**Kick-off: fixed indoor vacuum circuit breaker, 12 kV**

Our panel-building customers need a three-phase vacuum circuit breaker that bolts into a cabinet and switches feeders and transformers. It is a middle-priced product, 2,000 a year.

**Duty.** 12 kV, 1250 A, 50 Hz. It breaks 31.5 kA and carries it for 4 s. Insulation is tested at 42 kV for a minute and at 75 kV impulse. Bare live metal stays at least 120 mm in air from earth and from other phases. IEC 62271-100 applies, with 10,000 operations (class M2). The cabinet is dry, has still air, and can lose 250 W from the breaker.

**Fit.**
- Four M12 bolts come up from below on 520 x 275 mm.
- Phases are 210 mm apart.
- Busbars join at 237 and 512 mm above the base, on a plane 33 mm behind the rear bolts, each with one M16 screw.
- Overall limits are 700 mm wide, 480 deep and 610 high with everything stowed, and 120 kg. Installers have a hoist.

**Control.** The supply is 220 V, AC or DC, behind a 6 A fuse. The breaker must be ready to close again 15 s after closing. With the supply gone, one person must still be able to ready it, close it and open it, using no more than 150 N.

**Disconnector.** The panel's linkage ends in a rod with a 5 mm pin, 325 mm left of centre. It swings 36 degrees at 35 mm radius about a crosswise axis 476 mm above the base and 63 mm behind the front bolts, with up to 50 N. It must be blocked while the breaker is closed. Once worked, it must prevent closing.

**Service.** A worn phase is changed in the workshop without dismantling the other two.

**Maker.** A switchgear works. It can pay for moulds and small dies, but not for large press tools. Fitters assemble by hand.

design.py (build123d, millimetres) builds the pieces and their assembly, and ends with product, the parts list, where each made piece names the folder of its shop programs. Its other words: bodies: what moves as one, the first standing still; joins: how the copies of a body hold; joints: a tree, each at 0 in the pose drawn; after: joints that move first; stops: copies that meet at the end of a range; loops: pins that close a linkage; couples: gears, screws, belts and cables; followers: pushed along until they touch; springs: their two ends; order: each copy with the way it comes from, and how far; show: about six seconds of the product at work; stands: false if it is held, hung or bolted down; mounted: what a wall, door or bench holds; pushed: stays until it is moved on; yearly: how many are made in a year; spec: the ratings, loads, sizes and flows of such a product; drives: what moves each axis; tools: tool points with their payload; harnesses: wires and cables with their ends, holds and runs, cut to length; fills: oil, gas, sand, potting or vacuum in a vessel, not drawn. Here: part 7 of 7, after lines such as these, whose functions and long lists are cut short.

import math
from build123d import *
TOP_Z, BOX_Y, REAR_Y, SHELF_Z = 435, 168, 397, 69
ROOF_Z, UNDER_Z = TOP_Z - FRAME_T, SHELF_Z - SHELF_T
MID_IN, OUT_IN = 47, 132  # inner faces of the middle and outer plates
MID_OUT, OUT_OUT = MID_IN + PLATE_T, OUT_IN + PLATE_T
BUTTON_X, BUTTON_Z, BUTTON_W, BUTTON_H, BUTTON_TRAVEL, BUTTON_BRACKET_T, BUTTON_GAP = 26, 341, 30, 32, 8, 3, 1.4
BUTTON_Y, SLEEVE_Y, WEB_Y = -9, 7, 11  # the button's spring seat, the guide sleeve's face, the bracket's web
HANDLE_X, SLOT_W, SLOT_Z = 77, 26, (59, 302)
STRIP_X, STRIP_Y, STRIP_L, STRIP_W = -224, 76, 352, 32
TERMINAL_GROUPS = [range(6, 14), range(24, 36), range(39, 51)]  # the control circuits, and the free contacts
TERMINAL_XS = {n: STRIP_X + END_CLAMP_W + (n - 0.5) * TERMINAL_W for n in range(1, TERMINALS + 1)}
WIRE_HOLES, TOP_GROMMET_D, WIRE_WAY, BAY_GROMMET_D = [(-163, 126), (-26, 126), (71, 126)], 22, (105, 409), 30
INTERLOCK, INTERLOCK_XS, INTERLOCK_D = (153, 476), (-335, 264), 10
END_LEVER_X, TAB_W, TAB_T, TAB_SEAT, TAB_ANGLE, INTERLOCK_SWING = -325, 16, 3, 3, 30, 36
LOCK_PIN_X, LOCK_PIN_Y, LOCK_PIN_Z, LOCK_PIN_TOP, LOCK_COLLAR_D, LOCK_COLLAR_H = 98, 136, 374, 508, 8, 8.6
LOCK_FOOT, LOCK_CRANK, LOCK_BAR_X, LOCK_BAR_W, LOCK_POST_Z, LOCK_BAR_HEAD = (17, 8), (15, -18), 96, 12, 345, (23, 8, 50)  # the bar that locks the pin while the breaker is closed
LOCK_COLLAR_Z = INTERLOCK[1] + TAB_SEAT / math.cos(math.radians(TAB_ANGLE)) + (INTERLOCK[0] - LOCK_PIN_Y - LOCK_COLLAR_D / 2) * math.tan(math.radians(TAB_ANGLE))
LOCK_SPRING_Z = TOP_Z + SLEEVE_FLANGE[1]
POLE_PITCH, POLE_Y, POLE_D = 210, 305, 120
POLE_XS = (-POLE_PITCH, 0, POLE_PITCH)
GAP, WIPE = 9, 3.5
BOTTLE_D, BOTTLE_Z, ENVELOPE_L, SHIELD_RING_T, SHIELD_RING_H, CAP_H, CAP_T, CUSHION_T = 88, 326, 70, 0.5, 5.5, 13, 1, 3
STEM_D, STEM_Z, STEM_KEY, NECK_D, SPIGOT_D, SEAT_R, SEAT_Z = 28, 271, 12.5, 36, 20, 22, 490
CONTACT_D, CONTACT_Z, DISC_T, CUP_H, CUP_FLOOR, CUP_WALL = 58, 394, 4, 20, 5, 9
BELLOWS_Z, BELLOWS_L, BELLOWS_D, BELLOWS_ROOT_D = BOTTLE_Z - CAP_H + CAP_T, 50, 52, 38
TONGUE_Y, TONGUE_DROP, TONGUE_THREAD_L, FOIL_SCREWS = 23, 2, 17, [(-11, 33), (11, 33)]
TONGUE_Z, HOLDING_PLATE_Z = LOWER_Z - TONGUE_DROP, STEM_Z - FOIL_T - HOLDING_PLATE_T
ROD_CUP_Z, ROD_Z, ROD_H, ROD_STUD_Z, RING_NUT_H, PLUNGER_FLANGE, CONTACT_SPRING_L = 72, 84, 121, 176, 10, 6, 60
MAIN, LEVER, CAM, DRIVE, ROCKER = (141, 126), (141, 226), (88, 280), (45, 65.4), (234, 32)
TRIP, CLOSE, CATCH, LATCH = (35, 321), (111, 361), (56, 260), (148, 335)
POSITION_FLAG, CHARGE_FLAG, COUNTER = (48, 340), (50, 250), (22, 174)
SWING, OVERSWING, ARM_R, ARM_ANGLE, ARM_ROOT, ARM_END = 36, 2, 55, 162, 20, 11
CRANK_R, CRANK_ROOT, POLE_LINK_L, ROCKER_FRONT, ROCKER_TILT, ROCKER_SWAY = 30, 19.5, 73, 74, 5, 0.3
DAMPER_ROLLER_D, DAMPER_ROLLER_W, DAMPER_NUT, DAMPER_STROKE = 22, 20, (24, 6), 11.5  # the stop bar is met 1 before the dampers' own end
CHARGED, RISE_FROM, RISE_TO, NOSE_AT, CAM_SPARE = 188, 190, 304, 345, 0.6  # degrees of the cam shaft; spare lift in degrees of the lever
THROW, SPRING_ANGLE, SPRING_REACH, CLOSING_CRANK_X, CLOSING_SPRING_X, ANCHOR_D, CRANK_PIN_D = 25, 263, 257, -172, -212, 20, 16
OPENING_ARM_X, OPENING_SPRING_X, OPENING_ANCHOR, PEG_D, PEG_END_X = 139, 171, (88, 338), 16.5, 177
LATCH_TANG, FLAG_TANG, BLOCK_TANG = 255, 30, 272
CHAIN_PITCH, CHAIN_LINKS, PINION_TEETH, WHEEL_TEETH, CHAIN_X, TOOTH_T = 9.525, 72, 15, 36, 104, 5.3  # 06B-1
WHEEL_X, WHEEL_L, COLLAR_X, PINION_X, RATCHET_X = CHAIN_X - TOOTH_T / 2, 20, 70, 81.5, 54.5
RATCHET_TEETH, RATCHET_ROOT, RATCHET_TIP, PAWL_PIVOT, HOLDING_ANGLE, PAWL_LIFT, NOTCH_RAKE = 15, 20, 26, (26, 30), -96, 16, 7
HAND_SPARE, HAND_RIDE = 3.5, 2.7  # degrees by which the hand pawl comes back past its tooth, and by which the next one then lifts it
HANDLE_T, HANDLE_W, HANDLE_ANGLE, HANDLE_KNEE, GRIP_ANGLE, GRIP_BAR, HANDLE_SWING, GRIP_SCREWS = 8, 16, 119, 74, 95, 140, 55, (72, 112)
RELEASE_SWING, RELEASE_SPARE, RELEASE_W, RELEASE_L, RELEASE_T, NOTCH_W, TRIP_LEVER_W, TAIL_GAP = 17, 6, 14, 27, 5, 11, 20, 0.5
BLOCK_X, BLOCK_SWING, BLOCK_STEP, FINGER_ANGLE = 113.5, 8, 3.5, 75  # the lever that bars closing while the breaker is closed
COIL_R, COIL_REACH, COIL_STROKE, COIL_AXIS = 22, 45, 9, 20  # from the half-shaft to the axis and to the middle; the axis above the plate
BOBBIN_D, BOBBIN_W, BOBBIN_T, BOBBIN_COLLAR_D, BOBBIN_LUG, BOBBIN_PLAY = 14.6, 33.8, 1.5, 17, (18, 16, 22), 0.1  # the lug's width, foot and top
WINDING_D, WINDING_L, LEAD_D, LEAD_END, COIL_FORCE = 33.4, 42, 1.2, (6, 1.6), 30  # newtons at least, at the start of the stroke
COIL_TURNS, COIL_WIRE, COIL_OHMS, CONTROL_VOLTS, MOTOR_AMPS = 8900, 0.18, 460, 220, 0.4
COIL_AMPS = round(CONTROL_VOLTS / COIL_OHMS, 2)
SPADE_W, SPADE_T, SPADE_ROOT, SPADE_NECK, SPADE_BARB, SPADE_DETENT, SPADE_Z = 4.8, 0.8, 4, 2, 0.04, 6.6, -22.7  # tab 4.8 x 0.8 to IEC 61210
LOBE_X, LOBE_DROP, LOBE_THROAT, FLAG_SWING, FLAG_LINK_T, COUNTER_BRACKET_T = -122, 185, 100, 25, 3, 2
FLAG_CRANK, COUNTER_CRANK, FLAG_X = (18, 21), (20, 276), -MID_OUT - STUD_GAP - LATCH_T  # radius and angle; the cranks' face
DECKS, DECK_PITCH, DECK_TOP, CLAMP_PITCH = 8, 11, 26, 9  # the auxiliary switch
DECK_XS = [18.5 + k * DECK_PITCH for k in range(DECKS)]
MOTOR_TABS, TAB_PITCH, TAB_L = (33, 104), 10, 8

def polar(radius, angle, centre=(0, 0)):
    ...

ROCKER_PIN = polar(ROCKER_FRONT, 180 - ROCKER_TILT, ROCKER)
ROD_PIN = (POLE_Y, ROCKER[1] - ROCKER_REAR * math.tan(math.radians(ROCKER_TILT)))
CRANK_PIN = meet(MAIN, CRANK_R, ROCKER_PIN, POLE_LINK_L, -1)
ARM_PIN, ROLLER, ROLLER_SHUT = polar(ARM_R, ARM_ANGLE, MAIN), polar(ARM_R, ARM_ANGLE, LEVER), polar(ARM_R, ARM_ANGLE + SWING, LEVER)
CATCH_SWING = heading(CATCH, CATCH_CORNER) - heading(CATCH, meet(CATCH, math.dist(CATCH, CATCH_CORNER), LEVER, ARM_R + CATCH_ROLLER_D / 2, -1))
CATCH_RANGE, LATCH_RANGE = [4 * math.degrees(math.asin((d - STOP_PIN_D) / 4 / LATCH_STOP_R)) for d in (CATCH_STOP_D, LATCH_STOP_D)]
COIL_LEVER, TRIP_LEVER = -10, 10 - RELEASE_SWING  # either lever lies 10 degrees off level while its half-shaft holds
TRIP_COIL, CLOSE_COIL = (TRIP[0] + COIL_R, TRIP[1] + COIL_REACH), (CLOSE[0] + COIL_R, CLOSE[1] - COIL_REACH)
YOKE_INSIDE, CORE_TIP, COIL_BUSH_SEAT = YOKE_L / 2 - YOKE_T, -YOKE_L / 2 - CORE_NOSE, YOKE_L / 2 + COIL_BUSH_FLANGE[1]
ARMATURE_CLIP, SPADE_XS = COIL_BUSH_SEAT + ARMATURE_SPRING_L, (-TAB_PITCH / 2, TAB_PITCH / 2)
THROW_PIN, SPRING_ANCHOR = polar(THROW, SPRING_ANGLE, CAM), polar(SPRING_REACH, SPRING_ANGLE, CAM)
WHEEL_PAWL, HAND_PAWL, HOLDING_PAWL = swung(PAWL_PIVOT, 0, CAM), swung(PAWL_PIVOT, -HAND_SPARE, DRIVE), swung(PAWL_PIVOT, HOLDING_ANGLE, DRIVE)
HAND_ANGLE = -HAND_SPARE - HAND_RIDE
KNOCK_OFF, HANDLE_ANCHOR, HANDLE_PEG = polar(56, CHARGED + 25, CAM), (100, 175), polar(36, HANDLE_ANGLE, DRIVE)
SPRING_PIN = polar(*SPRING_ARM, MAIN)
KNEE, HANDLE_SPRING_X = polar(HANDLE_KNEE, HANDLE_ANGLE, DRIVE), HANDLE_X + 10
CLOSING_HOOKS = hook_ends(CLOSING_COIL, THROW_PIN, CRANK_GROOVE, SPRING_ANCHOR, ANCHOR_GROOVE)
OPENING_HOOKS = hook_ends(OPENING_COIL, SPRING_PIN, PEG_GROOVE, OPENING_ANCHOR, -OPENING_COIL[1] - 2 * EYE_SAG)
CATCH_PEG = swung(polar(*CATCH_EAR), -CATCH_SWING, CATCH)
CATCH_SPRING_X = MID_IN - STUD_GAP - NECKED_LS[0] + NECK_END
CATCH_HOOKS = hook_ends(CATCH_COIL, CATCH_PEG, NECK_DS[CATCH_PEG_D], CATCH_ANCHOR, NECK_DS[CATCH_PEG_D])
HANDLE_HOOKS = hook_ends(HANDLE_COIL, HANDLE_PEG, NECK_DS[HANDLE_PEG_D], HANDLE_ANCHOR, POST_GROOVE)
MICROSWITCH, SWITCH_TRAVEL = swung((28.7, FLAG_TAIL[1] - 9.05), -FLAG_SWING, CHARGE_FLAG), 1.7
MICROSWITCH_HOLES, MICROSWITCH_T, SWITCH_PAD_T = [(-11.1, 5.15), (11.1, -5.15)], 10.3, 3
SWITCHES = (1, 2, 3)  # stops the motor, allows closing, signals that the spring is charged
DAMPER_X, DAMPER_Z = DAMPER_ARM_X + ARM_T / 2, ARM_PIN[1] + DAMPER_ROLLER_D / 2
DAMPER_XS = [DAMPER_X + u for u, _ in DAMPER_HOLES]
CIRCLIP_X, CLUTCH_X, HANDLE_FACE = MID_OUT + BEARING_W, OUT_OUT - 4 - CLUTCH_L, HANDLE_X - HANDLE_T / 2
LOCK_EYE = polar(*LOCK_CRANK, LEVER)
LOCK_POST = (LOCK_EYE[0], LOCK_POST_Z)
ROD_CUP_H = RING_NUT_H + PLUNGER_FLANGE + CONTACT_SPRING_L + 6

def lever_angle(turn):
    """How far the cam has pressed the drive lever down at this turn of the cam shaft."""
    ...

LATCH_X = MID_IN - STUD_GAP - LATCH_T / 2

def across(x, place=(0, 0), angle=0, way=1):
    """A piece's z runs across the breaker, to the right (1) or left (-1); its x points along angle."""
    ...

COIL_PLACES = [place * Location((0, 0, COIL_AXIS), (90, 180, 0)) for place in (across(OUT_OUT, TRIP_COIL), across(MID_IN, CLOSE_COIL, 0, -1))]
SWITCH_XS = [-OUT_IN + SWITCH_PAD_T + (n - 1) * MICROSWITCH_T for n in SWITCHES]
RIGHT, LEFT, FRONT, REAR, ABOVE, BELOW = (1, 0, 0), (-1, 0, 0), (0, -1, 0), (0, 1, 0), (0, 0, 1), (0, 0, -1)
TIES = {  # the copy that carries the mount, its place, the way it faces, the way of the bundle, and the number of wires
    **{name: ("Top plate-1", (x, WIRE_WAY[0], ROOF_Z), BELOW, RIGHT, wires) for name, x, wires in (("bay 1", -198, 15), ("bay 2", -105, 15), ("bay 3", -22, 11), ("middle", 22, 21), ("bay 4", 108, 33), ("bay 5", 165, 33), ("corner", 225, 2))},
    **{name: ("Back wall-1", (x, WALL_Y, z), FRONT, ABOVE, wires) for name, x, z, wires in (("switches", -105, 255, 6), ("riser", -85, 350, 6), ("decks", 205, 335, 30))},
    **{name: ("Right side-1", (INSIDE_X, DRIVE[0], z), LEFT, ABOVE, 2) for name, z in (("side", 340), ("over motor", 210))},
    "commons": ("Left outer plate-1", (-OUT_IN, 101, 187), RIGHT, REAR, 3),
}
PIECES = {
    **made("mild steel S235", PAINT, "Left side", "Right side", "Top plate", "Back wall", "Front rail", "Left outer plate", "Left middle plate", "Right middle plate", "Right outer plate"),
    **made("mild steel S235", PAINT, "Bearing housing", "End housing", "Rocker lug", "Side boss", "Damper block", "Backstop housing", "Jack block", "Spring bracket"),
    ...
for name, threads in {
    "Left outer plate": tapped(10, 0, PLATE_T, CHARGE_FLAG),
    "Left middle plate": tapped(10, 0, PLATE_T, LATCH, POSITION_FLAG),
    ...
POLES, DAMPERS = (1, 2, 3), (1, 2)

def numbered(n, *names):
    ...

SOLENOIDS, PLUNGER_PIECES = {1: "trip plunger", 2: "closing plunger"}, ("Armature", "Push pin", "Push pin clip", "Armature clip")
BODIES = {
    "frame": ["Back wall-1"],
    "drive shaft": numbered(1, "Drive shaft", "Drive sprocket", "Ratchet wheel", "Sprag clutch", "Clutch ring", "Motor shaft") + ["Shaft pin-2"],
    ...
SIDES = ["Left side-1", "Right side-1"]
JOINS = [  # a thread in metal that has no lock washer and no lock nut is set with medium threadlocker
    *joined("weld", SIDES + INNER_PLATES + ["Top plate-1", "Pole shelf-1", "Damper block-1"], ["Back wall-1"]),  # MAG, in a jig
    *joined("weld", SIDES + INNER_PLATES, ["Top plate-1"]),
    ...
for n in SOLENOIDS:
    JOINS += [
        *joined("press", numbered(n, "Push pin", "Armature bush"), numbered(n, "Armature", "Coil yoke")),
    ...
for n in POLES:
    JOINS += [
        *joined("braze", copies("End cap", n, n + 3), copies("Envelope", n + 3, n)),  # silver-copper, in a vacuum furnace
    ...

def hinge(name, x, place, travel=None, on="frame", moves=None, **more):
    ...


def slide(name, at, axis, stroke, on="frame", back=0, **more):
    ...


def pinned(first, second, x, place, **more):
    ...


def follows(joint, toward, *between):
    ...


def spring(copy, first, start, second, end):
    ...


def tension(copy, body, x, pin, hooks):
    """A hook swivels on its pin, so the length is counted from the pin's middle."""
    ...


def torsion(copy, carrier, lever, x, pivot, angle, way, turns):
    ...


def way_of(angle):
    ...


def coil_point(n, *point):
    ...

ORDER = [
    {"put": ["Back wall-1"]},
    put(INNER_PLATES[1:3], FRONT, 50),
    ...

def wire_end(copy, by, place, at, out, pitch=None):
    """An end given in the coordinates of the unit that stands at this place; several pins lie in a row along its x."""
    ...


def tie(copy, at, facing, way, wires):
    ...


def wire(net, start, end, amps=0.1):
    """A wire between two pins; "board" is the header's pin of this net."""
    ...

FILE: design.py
SWITCH_PLACES = [across(x + MICROSWITCH_T / 2, MICROSWITCH, -FLAG_SWING) for x in SWITCH_XS]
ENDS = {
    "board": {"board": "Control board-1", "ref": "J1", "fitted_in_place": True},
    "motor": wire_end("Motor-1", "spade 4.8", across(OUT_OUT, DRIVE), (0, *MOTOR_TABS), REAR, pitch=TAB_PITCH),
    **{f"{name} coil {pole}": wire_end(f"Coil tab-{2 * k + n}", "spade 4.8", COIL_PLACES[k], (x, BOBBIN_LUG[2] + SPADE_DETENT, SPADE_Z), REAR) for k, name in enumerate(("trip", "closing")) for n, pole, x in zip((1, 2), ("plus", "minus"), SPADE_XS)},
    **{f"S{n} common": wire_end(f"Microswitch-{n}", "spade 4.8", place, (-9, -9), FRONT) for n, place in enumerate(SWITCH_PLACES, 1)},
    "S1 make": wire_end("Microswitch-1", "spade 4.8", SWITCH_PLACES[0], (15, -1.5), RIGHT),
    **{f"S{n} break": wire_end(f"Microswitch-{n}", "spade 4.8", SWITCH_PLACES[n - 1], (15, 4.5), RIGHT) for n in SWITCHES[1:]},
    **{f"deck {n}": wire_end("Auxiliary switch-1", "ferrule", across(OUT_OUT, LEVER), (0, DECK_TOP, x), REAR, pitch=CLAMP_PITCH) for n, x in enumerate(DECK_XS, 1)},
    **{f"X{n}": {"on": f"Terminal block-{n}", "by": "ferrule", "at": (TERMINAL_XS[n], STRIP_Y + 27, TOP_Z + 25.5), "out": REAR} for group in TERMINAL_GROUPS for n in group},
}
HOLDS = {
    **{name: tie(f"Tie mount-{n}", *mount[1:]) for n, (name, mount) in enumerate(TIES.items(), 1)},
    **{f"fan {n}": {"at": (*hole, TOP_Z + 6), "along": ABOVE} for n, hole in enumerate(WIRE_HOLES, 1)},
}
RUNS = [
    ["board", 105, "bay 1", 98, (-OUT_IN, *WIRE_WAY), "bay 2", 88, (-MID_IN, *WIRE_WAY), "bay 3", 45, "middle", 90, (MID_IN, *WIRE_WAY), "bay 4", 59, (OUT_IN, *WIRE_WAY), "bay 5", 125, "decks"],
    ["bay 2", 110, "riser", 100, "switches", 100, "commons"],
    *[["switches", 90, end] for end in ("S1 make", "S2 break", "S3 break")],
    *[["commons", 70, f"S{n} common"] for n in SWITCHES],
    *[["bay 3", 108, (-18, 128, 380), f"closing coil {pole}"] for pole in ("plus", "minus")],
    *[["bay 5", 125, f"trip coil {pole}"] for pole in ("plus", "minus")],
    ["bay 5", 62, "corner", 135, "side", 132, "over motor", 115, "motor"],
    *[["decks", round(math.hypot(OUT_OUT + x - TIES["decks"][1][0], 86)), f"deck {n}"] for n, x in enumerate(DECK_XS, 1)],
    *[[hold, length, (*WIRE_HOLES[k], ROOF_Z - 3), f"fan {k + 1}"] for k, (hold, length) in enumerate((("bay 1", 55), ("middle", 70), ("bay 4", 58)))],
    *[[f"fan {k}", round(10 + math.hypot(TERMINAL_XS[n] - x, 19)), f"X{n}"] for k, (group, (x, _)) in enumerate(zip(TERMINAL_GROUPS, WIRE_HOLES), 1) for n in group],
]
WIRES = [
    wire("MOTOR_FEED", "X6.1", "S1 common.1", MOTOR_AMPS), wire("MOTOR_A", "S1 make.1", "board", MOTOR_AMPS), wire("MOTOR_B", "X7.1", "board", MOTOR_AMPS),
    wire("MOTOR+", "board", "motor.1", MOTOR_AMPS), wire("MOTOR-", "board", "motor.2", MOTOR_AMPS),
    wire("CLOSE_A", "X8.1", "board", COIL_AMPS), wire("CLOSE_B", "X9.1", "board", COIL_AMPS),
    wire("READY", "board", "S2 common.1", COIL_AMPS), wire("CHARGED", "S2 break.1", "deck 1.3", COIL_AMPS), wire("COIL", "deck 1.4", "board", COIL_AMPS),
    wire("COIL", "board", "closing coil plus.1", COIL_AMPS), wire("CLOSE-", "board", "closing coil minus.1", COIL_AMPS),
    wire("CLOSE+", "board", "deck 2.1"), wire("SHUT", "deck 2.2", "board"),
    wire("TRIP_FEED", "X10.1", "deck 1.1", COIL_AMPS), wire("TRIP_A", "deck 1.2", "board", COIL_AMPS), wire("TRIP_B", "X11.1", "board", COIL_AMPS),
    wire("TRIP+", "board", "trip coil plus.1", COIL_AMPS), wire("TRIP-", "board", "trip coil minus.1", COIL_AMPS),
    wire("SIGNAL_FEED", "X12.1", "S3 common.1"), wire("SIGNAL", "S3 break.1", "X13.1"),
    *[wire(f"AUX{n}", f"X{n}.1", f"deck {k // 4 + 3}.{k % 4 + 1}") for k, n in enumerate([*TERMINAL_GROUPS[1], *TERMINAL_GROUPS[2]])],
]


# ---- The show
def step(seconds, steady=False, **moves):
    return {"move": {joint.replace("_", " "): value for joint, value in moves.items()}, "seconds": seconds, "steady": steady}


def closing(start):
    """The spring throws the cam, which presses the drive lever down; the catch falls in, and its half-shaft turns behind it. The flywheel swings on until the backstop holds it."""
    stroke = [step(0.05, True, cam_shaft=start + a, drive_lever=max(0, round(lever_angle(a) + 0.4, 1))) for a in range(RISE_FROM, RISE_TO + 10, 10)]
    return stroke + [step(0.1, True, cam_shaft=start + 360, trip_shaft=RELEASE_SWING), step(0.2, cam_shaft=start + 360 + OVERRUN, drive_lever=LATCHED, close_button=0, closing_plunger=0)]


RELEASE_RANGE, LATCHED = RELEASE_SWING + RELEASE_SPARE, SWING + 0.1
OVERRUN, CHARGING, FULL_TURN = 85, 480, 920

SHOW = [
    # one stroke by hand; the motor winds on until the spring is over centre and lies on the latch
    step(0.6, handle=HANDLE_SWING, drive_shaft=HANDLE_SWING, cam_shaft=HANDLE_SWING * CHARGED / CHARGING),
    step(0.4, handle=0),
    step(0.6, True, drive_shaft=CHARGING, cam_shaft=CHARGED),
    # closed by the button, and charged again
    step(0.3, close_button=BUTTON_TRAVEL),
    *closing(0),
    step(0.4, True, drive_shaft=FULL_TURN + CHARGING * OVERRUN / CHARGED),
    step(0.4, True, drive_shaft=FULL_TURN + CHARGING, cam_shaft=360 + CHARGED),
    # tripped and reclosed by the solenoids
    step(0.2, trip_plunger=COIL_STROKE, trip_shaft=-RELEASE_SPARE),
    step(0.2, drive_lever=0),
    step(0.2, trip_plunger=0, trip_shaft=0, closing_plunger=COIL_STROKE),
    *closing(360),
    # opened by the button; the interlock then bars closing
    step(0.3, trip_button=BUTTON_TRAVEL, trip_shaft=-RELEASE_SPARE),
    step(0.2, drive_lever=0),
    step(0.4, trip_button=0, trip_shaft=0, interlock_shaft=INTERLOCK_SWING),
    step(0.4, interlock_shaft=0),
]

product = {
    "name": "Indoor vacuum circuit breaker, 12 kV 1250 A",
    "yearly": 2000,
    "pieces": PIECES,
    "bodies": BODIES,
    "joins": JOINS,
    "joints": [
        hinge("drive shaft", MID_OUT, DRIVE),
        hinge("handle", HANDLE_X, DRIVE, [0, HANDLE_SWING]),
        hinge("hand pawl", HANDLE_FACE - 9, HAND_PAWL, [HAND_RIDE - PAWL_LIFT, HAND_RIDE], "handle"),
        hinge("holding pawl", MID_OUT + 9, HOLDING_PAWL, [-PAWL_LIFT, 0]),
        hinge("chain wheel", CHAIN_X, CAM),
        hinge("drive pawl", WHEEL_X - 9, WHEEL_PAWL, [-PAWL_LIFT, 0], "chain wheel"),
        hinge("cam shaft", 0, CAM, after={"close button": BUTTON_TRAVEL, "drive lever": SWING + 1}),  # the drive pawl pushes it over centre, the closing spring on from there; it moves the drive lever itself
        hinge("closing latch", -LATCH_X, LATCH, [0, LATCH_RANGE]),
        hinge("closing shaft", MID_IN, CLOSE, [0, RELEASE_RANGE]),
        hinge("blocking lever", BLOCK_X + 9, LATCH, [-BLOCK_SWING, 0]),
        slide("close button", (-BUTTON_X, SLEEVE_Y, BUTTON_Z), REAR, BUTTON_TRAVEL),
        slide("closing plunger", (MID_IN - COIL_AXIS, *CLOSE_COIL), ABOVE, COIL_STROKE),
        hinge("drive lever", 0, LEVER, [0, SWING + OVERSWING], holds_by=["Trip catch-1", "Catch roller-1"]),
        hinge("drive links", 0, ROLLER, on="drive lever"),
        hinge("main shaft", 0, MAIN, [0, SWING + OVERSWING]),
        hinge("trip catch", LATCH_X, CATCH, [CATCH_SWING - CATCH_RANGE, CATCH_SWING]),
        hinge("trip shaft", MID_IN, TRIP, [-RELEASE_SPARE, RELEASE_SWING], after={"drive lever": LATCHED}),
        slide("trip button", (BUTTON_X, SLEEVE_Y, BUTTON_Z), REAR, BUTTON_TRAVEL, after={"trip shaft": -RELEASE_SPARE}),
        slide("trip plunger", (OUT_OUT + COIL_AXIS, *TRIP_COIL), BELOW, COIL_STROKE, after={"trip shaft": -RELEASE_SPARE}),
        *[slide(f"damper rod {n}", (x, ARM_PIN[0], DAMPER_Z), BELOW, DAMPER_STROKE) for n, x in zip(DAMPERS, DAMPER_XS)],
        *[joint for n, x in zip(POLES, POLE_XS) for joint in (
            hinge(f"pole links {n}", x, CRANK_PIN, on="main shaft"),
            hinge(f"rocker {n}", x, ROCKER),
            slide(f"plunger {n}", (x, *ROD_PIN), ABOVE, GAP + WIPE + 0.5),
            slide(f"contact {n}", (x, POLE_Y, BOTTLE_Z), ABOVE, GAP))],
        hinge("flag link", FLAG_X, polar(*FLAG_CRANK, LEVER), on="drive lever"),
        hinge("position flag", FLAG_X, POSITION_FLAG),
        hinge("counter link", FLAG_X, polar(*COUNTER_CRANK, LEVER), on="drive lever"),
        hinge("counter arm", FLAG_X, COUNTER),
        hinge("charge flag", LOBE_X, CHARGE_FLAG, [-0.3, FLAG_SWING]),
        *[slide(f"switch plunger {n}", (x + MICROSWITCH_T / 2, *MICROSWITCH), way_of(-90 - FLAG_SWING), 0.5, back=SWITCH_TRAVEL) for n, x in zip(SWITCHES, SWITCH_XS)],
        hinge("interlock shaft", 0, INTERLOCK, [0, INTERLOCK_SWING]),
        hinge("interlock bar", LOCK_BAR_X, LOCK_EYE, on="drive lever"),
        slide("interlock pin", (LOCK_PIN_X, LOCK_PIN_Y, TOP_Z), BELOW, LOCK_PIN_Z - CLOSE[1] - 2.5),
    ],
    "loops": [
        pinned("drive links", "main shaft", 0, ARM_PIN),
        *[pinned(f"pole links {n}", f"rocker {n}", x, ROCKER_PIN) for n, x in zip(POLES, POLE_XS)],
        *[pinned(f"rocker {n}", f"plunger {n}", x, ROD_PIN, type="slot", along=way_of(-ROCKER_TILT)) for n, x in zip(POLES, POLE_XS)],
        pinned("flag link", "position flag", FLAG_X, polar(*FLAG_CRANK, POSITION_FLAG)),
        pinned("counter link", "counter arm", FLAG_X, polar(*COUNTER_CRANK, COUNTER)),
        pinned("interlock bar", "frame", LOCK_BAR_X + 2, LOCK_POST, type="slot", along=ABOVE),
    ],
    "couples": [{"follows": "chain wheel", "drive": "drive shaft", "between": ["Chain wheel-1", "Drive sprocket-1"], "belt": "Chain-1"}],
    "followers": [
        follows("hand pawl", 1, "Pawl-2", "Ratchet wheel-1"),
        follows("holding pawl", 1, "Pawl-3", "Ratchet wheel-1"),
        follows("drive pawl", 1, "Pawl-1", "Drive collar-1", "Post-1"),
        follows("closing latch", -1, "Closing latch-1", "Stop roller-1"),
        follows("closing shaft", -1, "Bell crank-1", "Close rod-1", "Push pin-2"),
        follows("blocking lever", -1, "Blocking lever-1", "Blocking finger-1", "Release lever-4"),
        {"joint": "trip shaft", "between": ["Trip lever-1", "Push pin-1"], "pushed": True},
        follows("trip catch", 1, "Trip catch-1", "Catch roller-1"),
        *[follows(f"damper rod {n}", 1, *numbered(n, "Damper rod", "Damper roller")) for n in DAMPERS],
        *[follows(f"contact {n}", 1, f"Ring nut-{n}", f"Rod plunger-{n}") for n in POLES],
        follows("charge flag", 1, "Charge flag-1", "Flag lobe-1"),
        *[follows(f"switch plunger {n}", -1, f"Microswitch plunger-{n}", "Charge flag-1") for n in SWITCHES],
        follows("interlock pin", -1, "Interlock nut-1", "Interlock tab-1"),
    ],
    "stops": [
        {"joint": "drive lever", "at": 0, "between": ["Centre crank-1", "Stop bar-1"]},
        {"joint": "drive lever", "at": SWING + OVERSWING, "between": ["Centre crank-1", "Stop bar-2"]},
        {"joint": "trip shaft", "at": -RELEASE_SPARE, "between": ["Trip lever-1", "Stop pin-3"]},
        {"joint": "trip shaft", "at": RELEASE_SWING, "between": ["Trip lever-1", "Stop pin-4"]},
        {"joint": "handle", "at": 0, "between": ["Handle-1", "Rest post-1"]},
        {"joint": "handle", "at": HANDLE_SWING, "between": ["Handle-1", "Handle stop-1"]},
        *[stop for n, name in ((1, "close"), (2, "trip")) for stop in (
            {"joint": f"{name} button", "at": 0, "between": [f"Rod clip-{n}", f"Guide sleeve-{n}"]},
            {"joint": f"{name} button", "at": BUTTON_TRAVEL, "between": [f"{name.title()} button-1", f"Guide sleeve-{n}"]})],
        *[{"joint": name, "at": at, "between": numbered(n, *pair)} for n, name in SOLENOIDS.items() for at, *pair in ((0, "Push pin clip", "Coil core"), (COIL_STROKE, "Armature clip", "Armature bush"))],
    ],
    "springs": [
        tension("Closing spring-1", "cam shaft", CLOSING_SPRING_X, THROW_PIN, CLOSING_HOOKS),
        tension("Opening spring-1", "main shaft", OPENING_SPRING_X, SPRING_PIN, OPENING_HOOKS),
        tension("Handle spring-1", "handle", HANDLE_SPRING_X, HANDLE_PEG, HANDLE_HOOKS),
        tension("Catch spring-1", "trip catch", CATCH_SPRING_X, CATCH_PEG, CATCH_HOOKS),
        spring("Button spring-1", "close button", (-BUTTON_X, BUTTON_Y, BUTTON_Z), "frame", (-BUTTON_X, SLEEVE_Y, BUTTON_Z)),
        spring("Button spring-2", "trip button", (BUTTON_X, BUTTON_Y, BUTTON_Z), "frame", (BUTTON_X, SLEEVE_Y, BUTTON_Z)),
        *[spring(f"Armature spring-{n}", "frame", coil_point(n, 0, 0, COIL_BUSH_SEAT), name, coil_point(n, 0, 0, ARMATURE_CLIP)) for n, name in SOLENOIDS.items()],
        spring("Interlock spring-1", "frame", (LOCK_PIN_X, LOCK_PIN_Y, LOCK_SPRING_Z), "interlock pin", (LOCK_PIN_X, LOCK_PIN_Y, LOCK_COLLAR_Z - LOCK_COLLAR_H)),
        *[item for n, x in zip(POLES, POLE_XS) for item in (
            spring(f"Contact spring-{n}", f"plunger {n}", (x, POLE_Y, ROD_CUP_Z + RING_NUT_H + PLUNGER_FLANGE), f"contact {n}", (x, POLE_Y, ROD_CUP_Z + ROD_CUP_H - 6)),
            spring(f"Bellows-{n}", "frame", (x, POLE_Y, BELLOWS_Z), f"contact {n}", (x, POLE_Y, BELLOWS_Z + BELLOWS_L)),
            spring(f"Flexible link-{n}", "frame", (x, POLE_Y + FOIL_SCREWS[0][1], TONGUE_Z), f"contact {n}", (x, POLE_Y, STEM_Z)))],  # the foils only follow, with next to no force
        torsion("Right return spring-1", "frame", "closing latch", -MID_IN, LATCH, LATCH_TANG, 1, -1),
        torsion("Right return spring-2", "chain wheel", "drive pawl", WHEEL_X, WHEEL_PAWL, 180, -1, 1),
        torsion("Right return spring-3", "handle", "hand pawl", HANDLE_FACE, HAND_PAWL, 180 + HAND_ANGLE, -1, 1),
        torsion("Right return spring-4", "frame", "closing shaft", OUT_OUT, CLOSE, COIL_LEVER, 1, -1),
        torsion("Left return spring-1", "frame", "holding pawl", MID_OUT, HOLDING_PAWL, 180 + HOLDING_ANGLE, 1, 1),
        torsion("Left return spring-2", "frame", "trip shaft", OUT_OUT, TRIP, TRIP_LEVER, 1, 1),
        torsion("Flag spring-1", "frame", "charge flag", -OUT_IN, CHARGE_FLAG, FLAG_TANG - FLAG_SWING, 1, 1),
        torsion("Left return spring-3", "frame", "blocking lever", OUT_IN, LATCH, BLOCK_TANG, -1, -1),
    ],
    # Main circuit, 12 kV 1250 A: upper terminal, fixed stem, contacts, moving stem, foil link, lower terminal. The frame is earthed at its M12 bolt.
    # Control supply, 220 V DC or AC, fused with 6 A in the panel; motor and solenoids each have a bridge on the control board:
    #   terminals 6 and 7, motor, 0.4 A: through the first microswitch, which opens when the spring is charged;
    #   terminals 8 and 9, closing solenoid, 0.5 A: through the anti-pumping relay, a thermistor that ends a barred order, the second microswitch and a break contact;
    #   terminals 10 and 11, trip solenoid, 0.5 A: through a make contact;
    #   terminals 12 and 13, the panel's lamp for a charged spring: through the third microswitch.
    # Six make and six break contacts of the auxiliary switch are free, on terminals 24 to 35 and 39 to 50.
    "harnesses": [{"name": "Control wiring", "after": "End clamp-1", "ends": ENDS, "holds": HOLDS, "runs": RUNS, "wires": WIRES}],
    "drives": [
        {"joint": "drive shaft", "by": ["Motor-1", "Motor shaft-1"], "rated": 25, "peak": 40, "speed": 120, "brake": False},
        *[{"joint": name, "by": numbered(n, "Coil winding", "Armature"), "rated": COIL_FORCE, "peak": 45, "speed": 900, "brake": False} for n, name in SOLENOIDS.items()],
    ],
    "tools": [{"on": f"Contact disc-{n + 3}", "at": (x, POLE_Y, CONTACT_Z), "payload_kg": 0} for n, x in zip(POLES, POLE_XS)],
    "order": ORDER,
    "show": SHOW,
    "stands": False,
    "mounted": SIDES,
    "fills": [{"in": f"Envelope-{n}", "of": "vacuum", "litres": 0.45} for n in POLES],
    "spec": {
        "volts": 12000, "amps": 1250, "hz": 50, "ka": 31.5, "bil_kv": 75, "watts_lost": 210, "cooling": "AN",
        "swap": {"pull": ABOVE, "grip": "Left side-1", "release": "four M12 bolts and the busbars", "live": False, "tools": True},
        "work": [
            {"drive": "drive lever", "by": "spring", "out": "plunger 2", "travel": GAP + WIPE},
            {"drive": "drive lever", "by": "spring", "out": "contact 2", "travel": GAP},
            {"drive": "close button", "by": "finger", "out": "closing shaft", "travel": RELEASE_SWING, "newtons": 350},
            {"drive": "closing plunger", "by": "motor", "out": "closing shaft", "travel": RELEASE_SWING, "newtons": 350, "rated": COIL_FORCE},
        ],
        "size": [632, 430, 551],
        "grams": 95000,
        "mates": [[f"{name} terminal-{n}", "M16"] for name in ("Upper", "Lower") for n in POLES] + [[f"Weld nut-{n}", "M12"] for n in (1, 2, 3, 4)],
        "loads": [{"on": f"Contact disc-{n}", "newtons": 3100, "way": ABOVE, "at": (x, POLE_Y, CONTACT_Z + GAP)} for n, x in zip(POLES, POLE_XS)],
    },
}
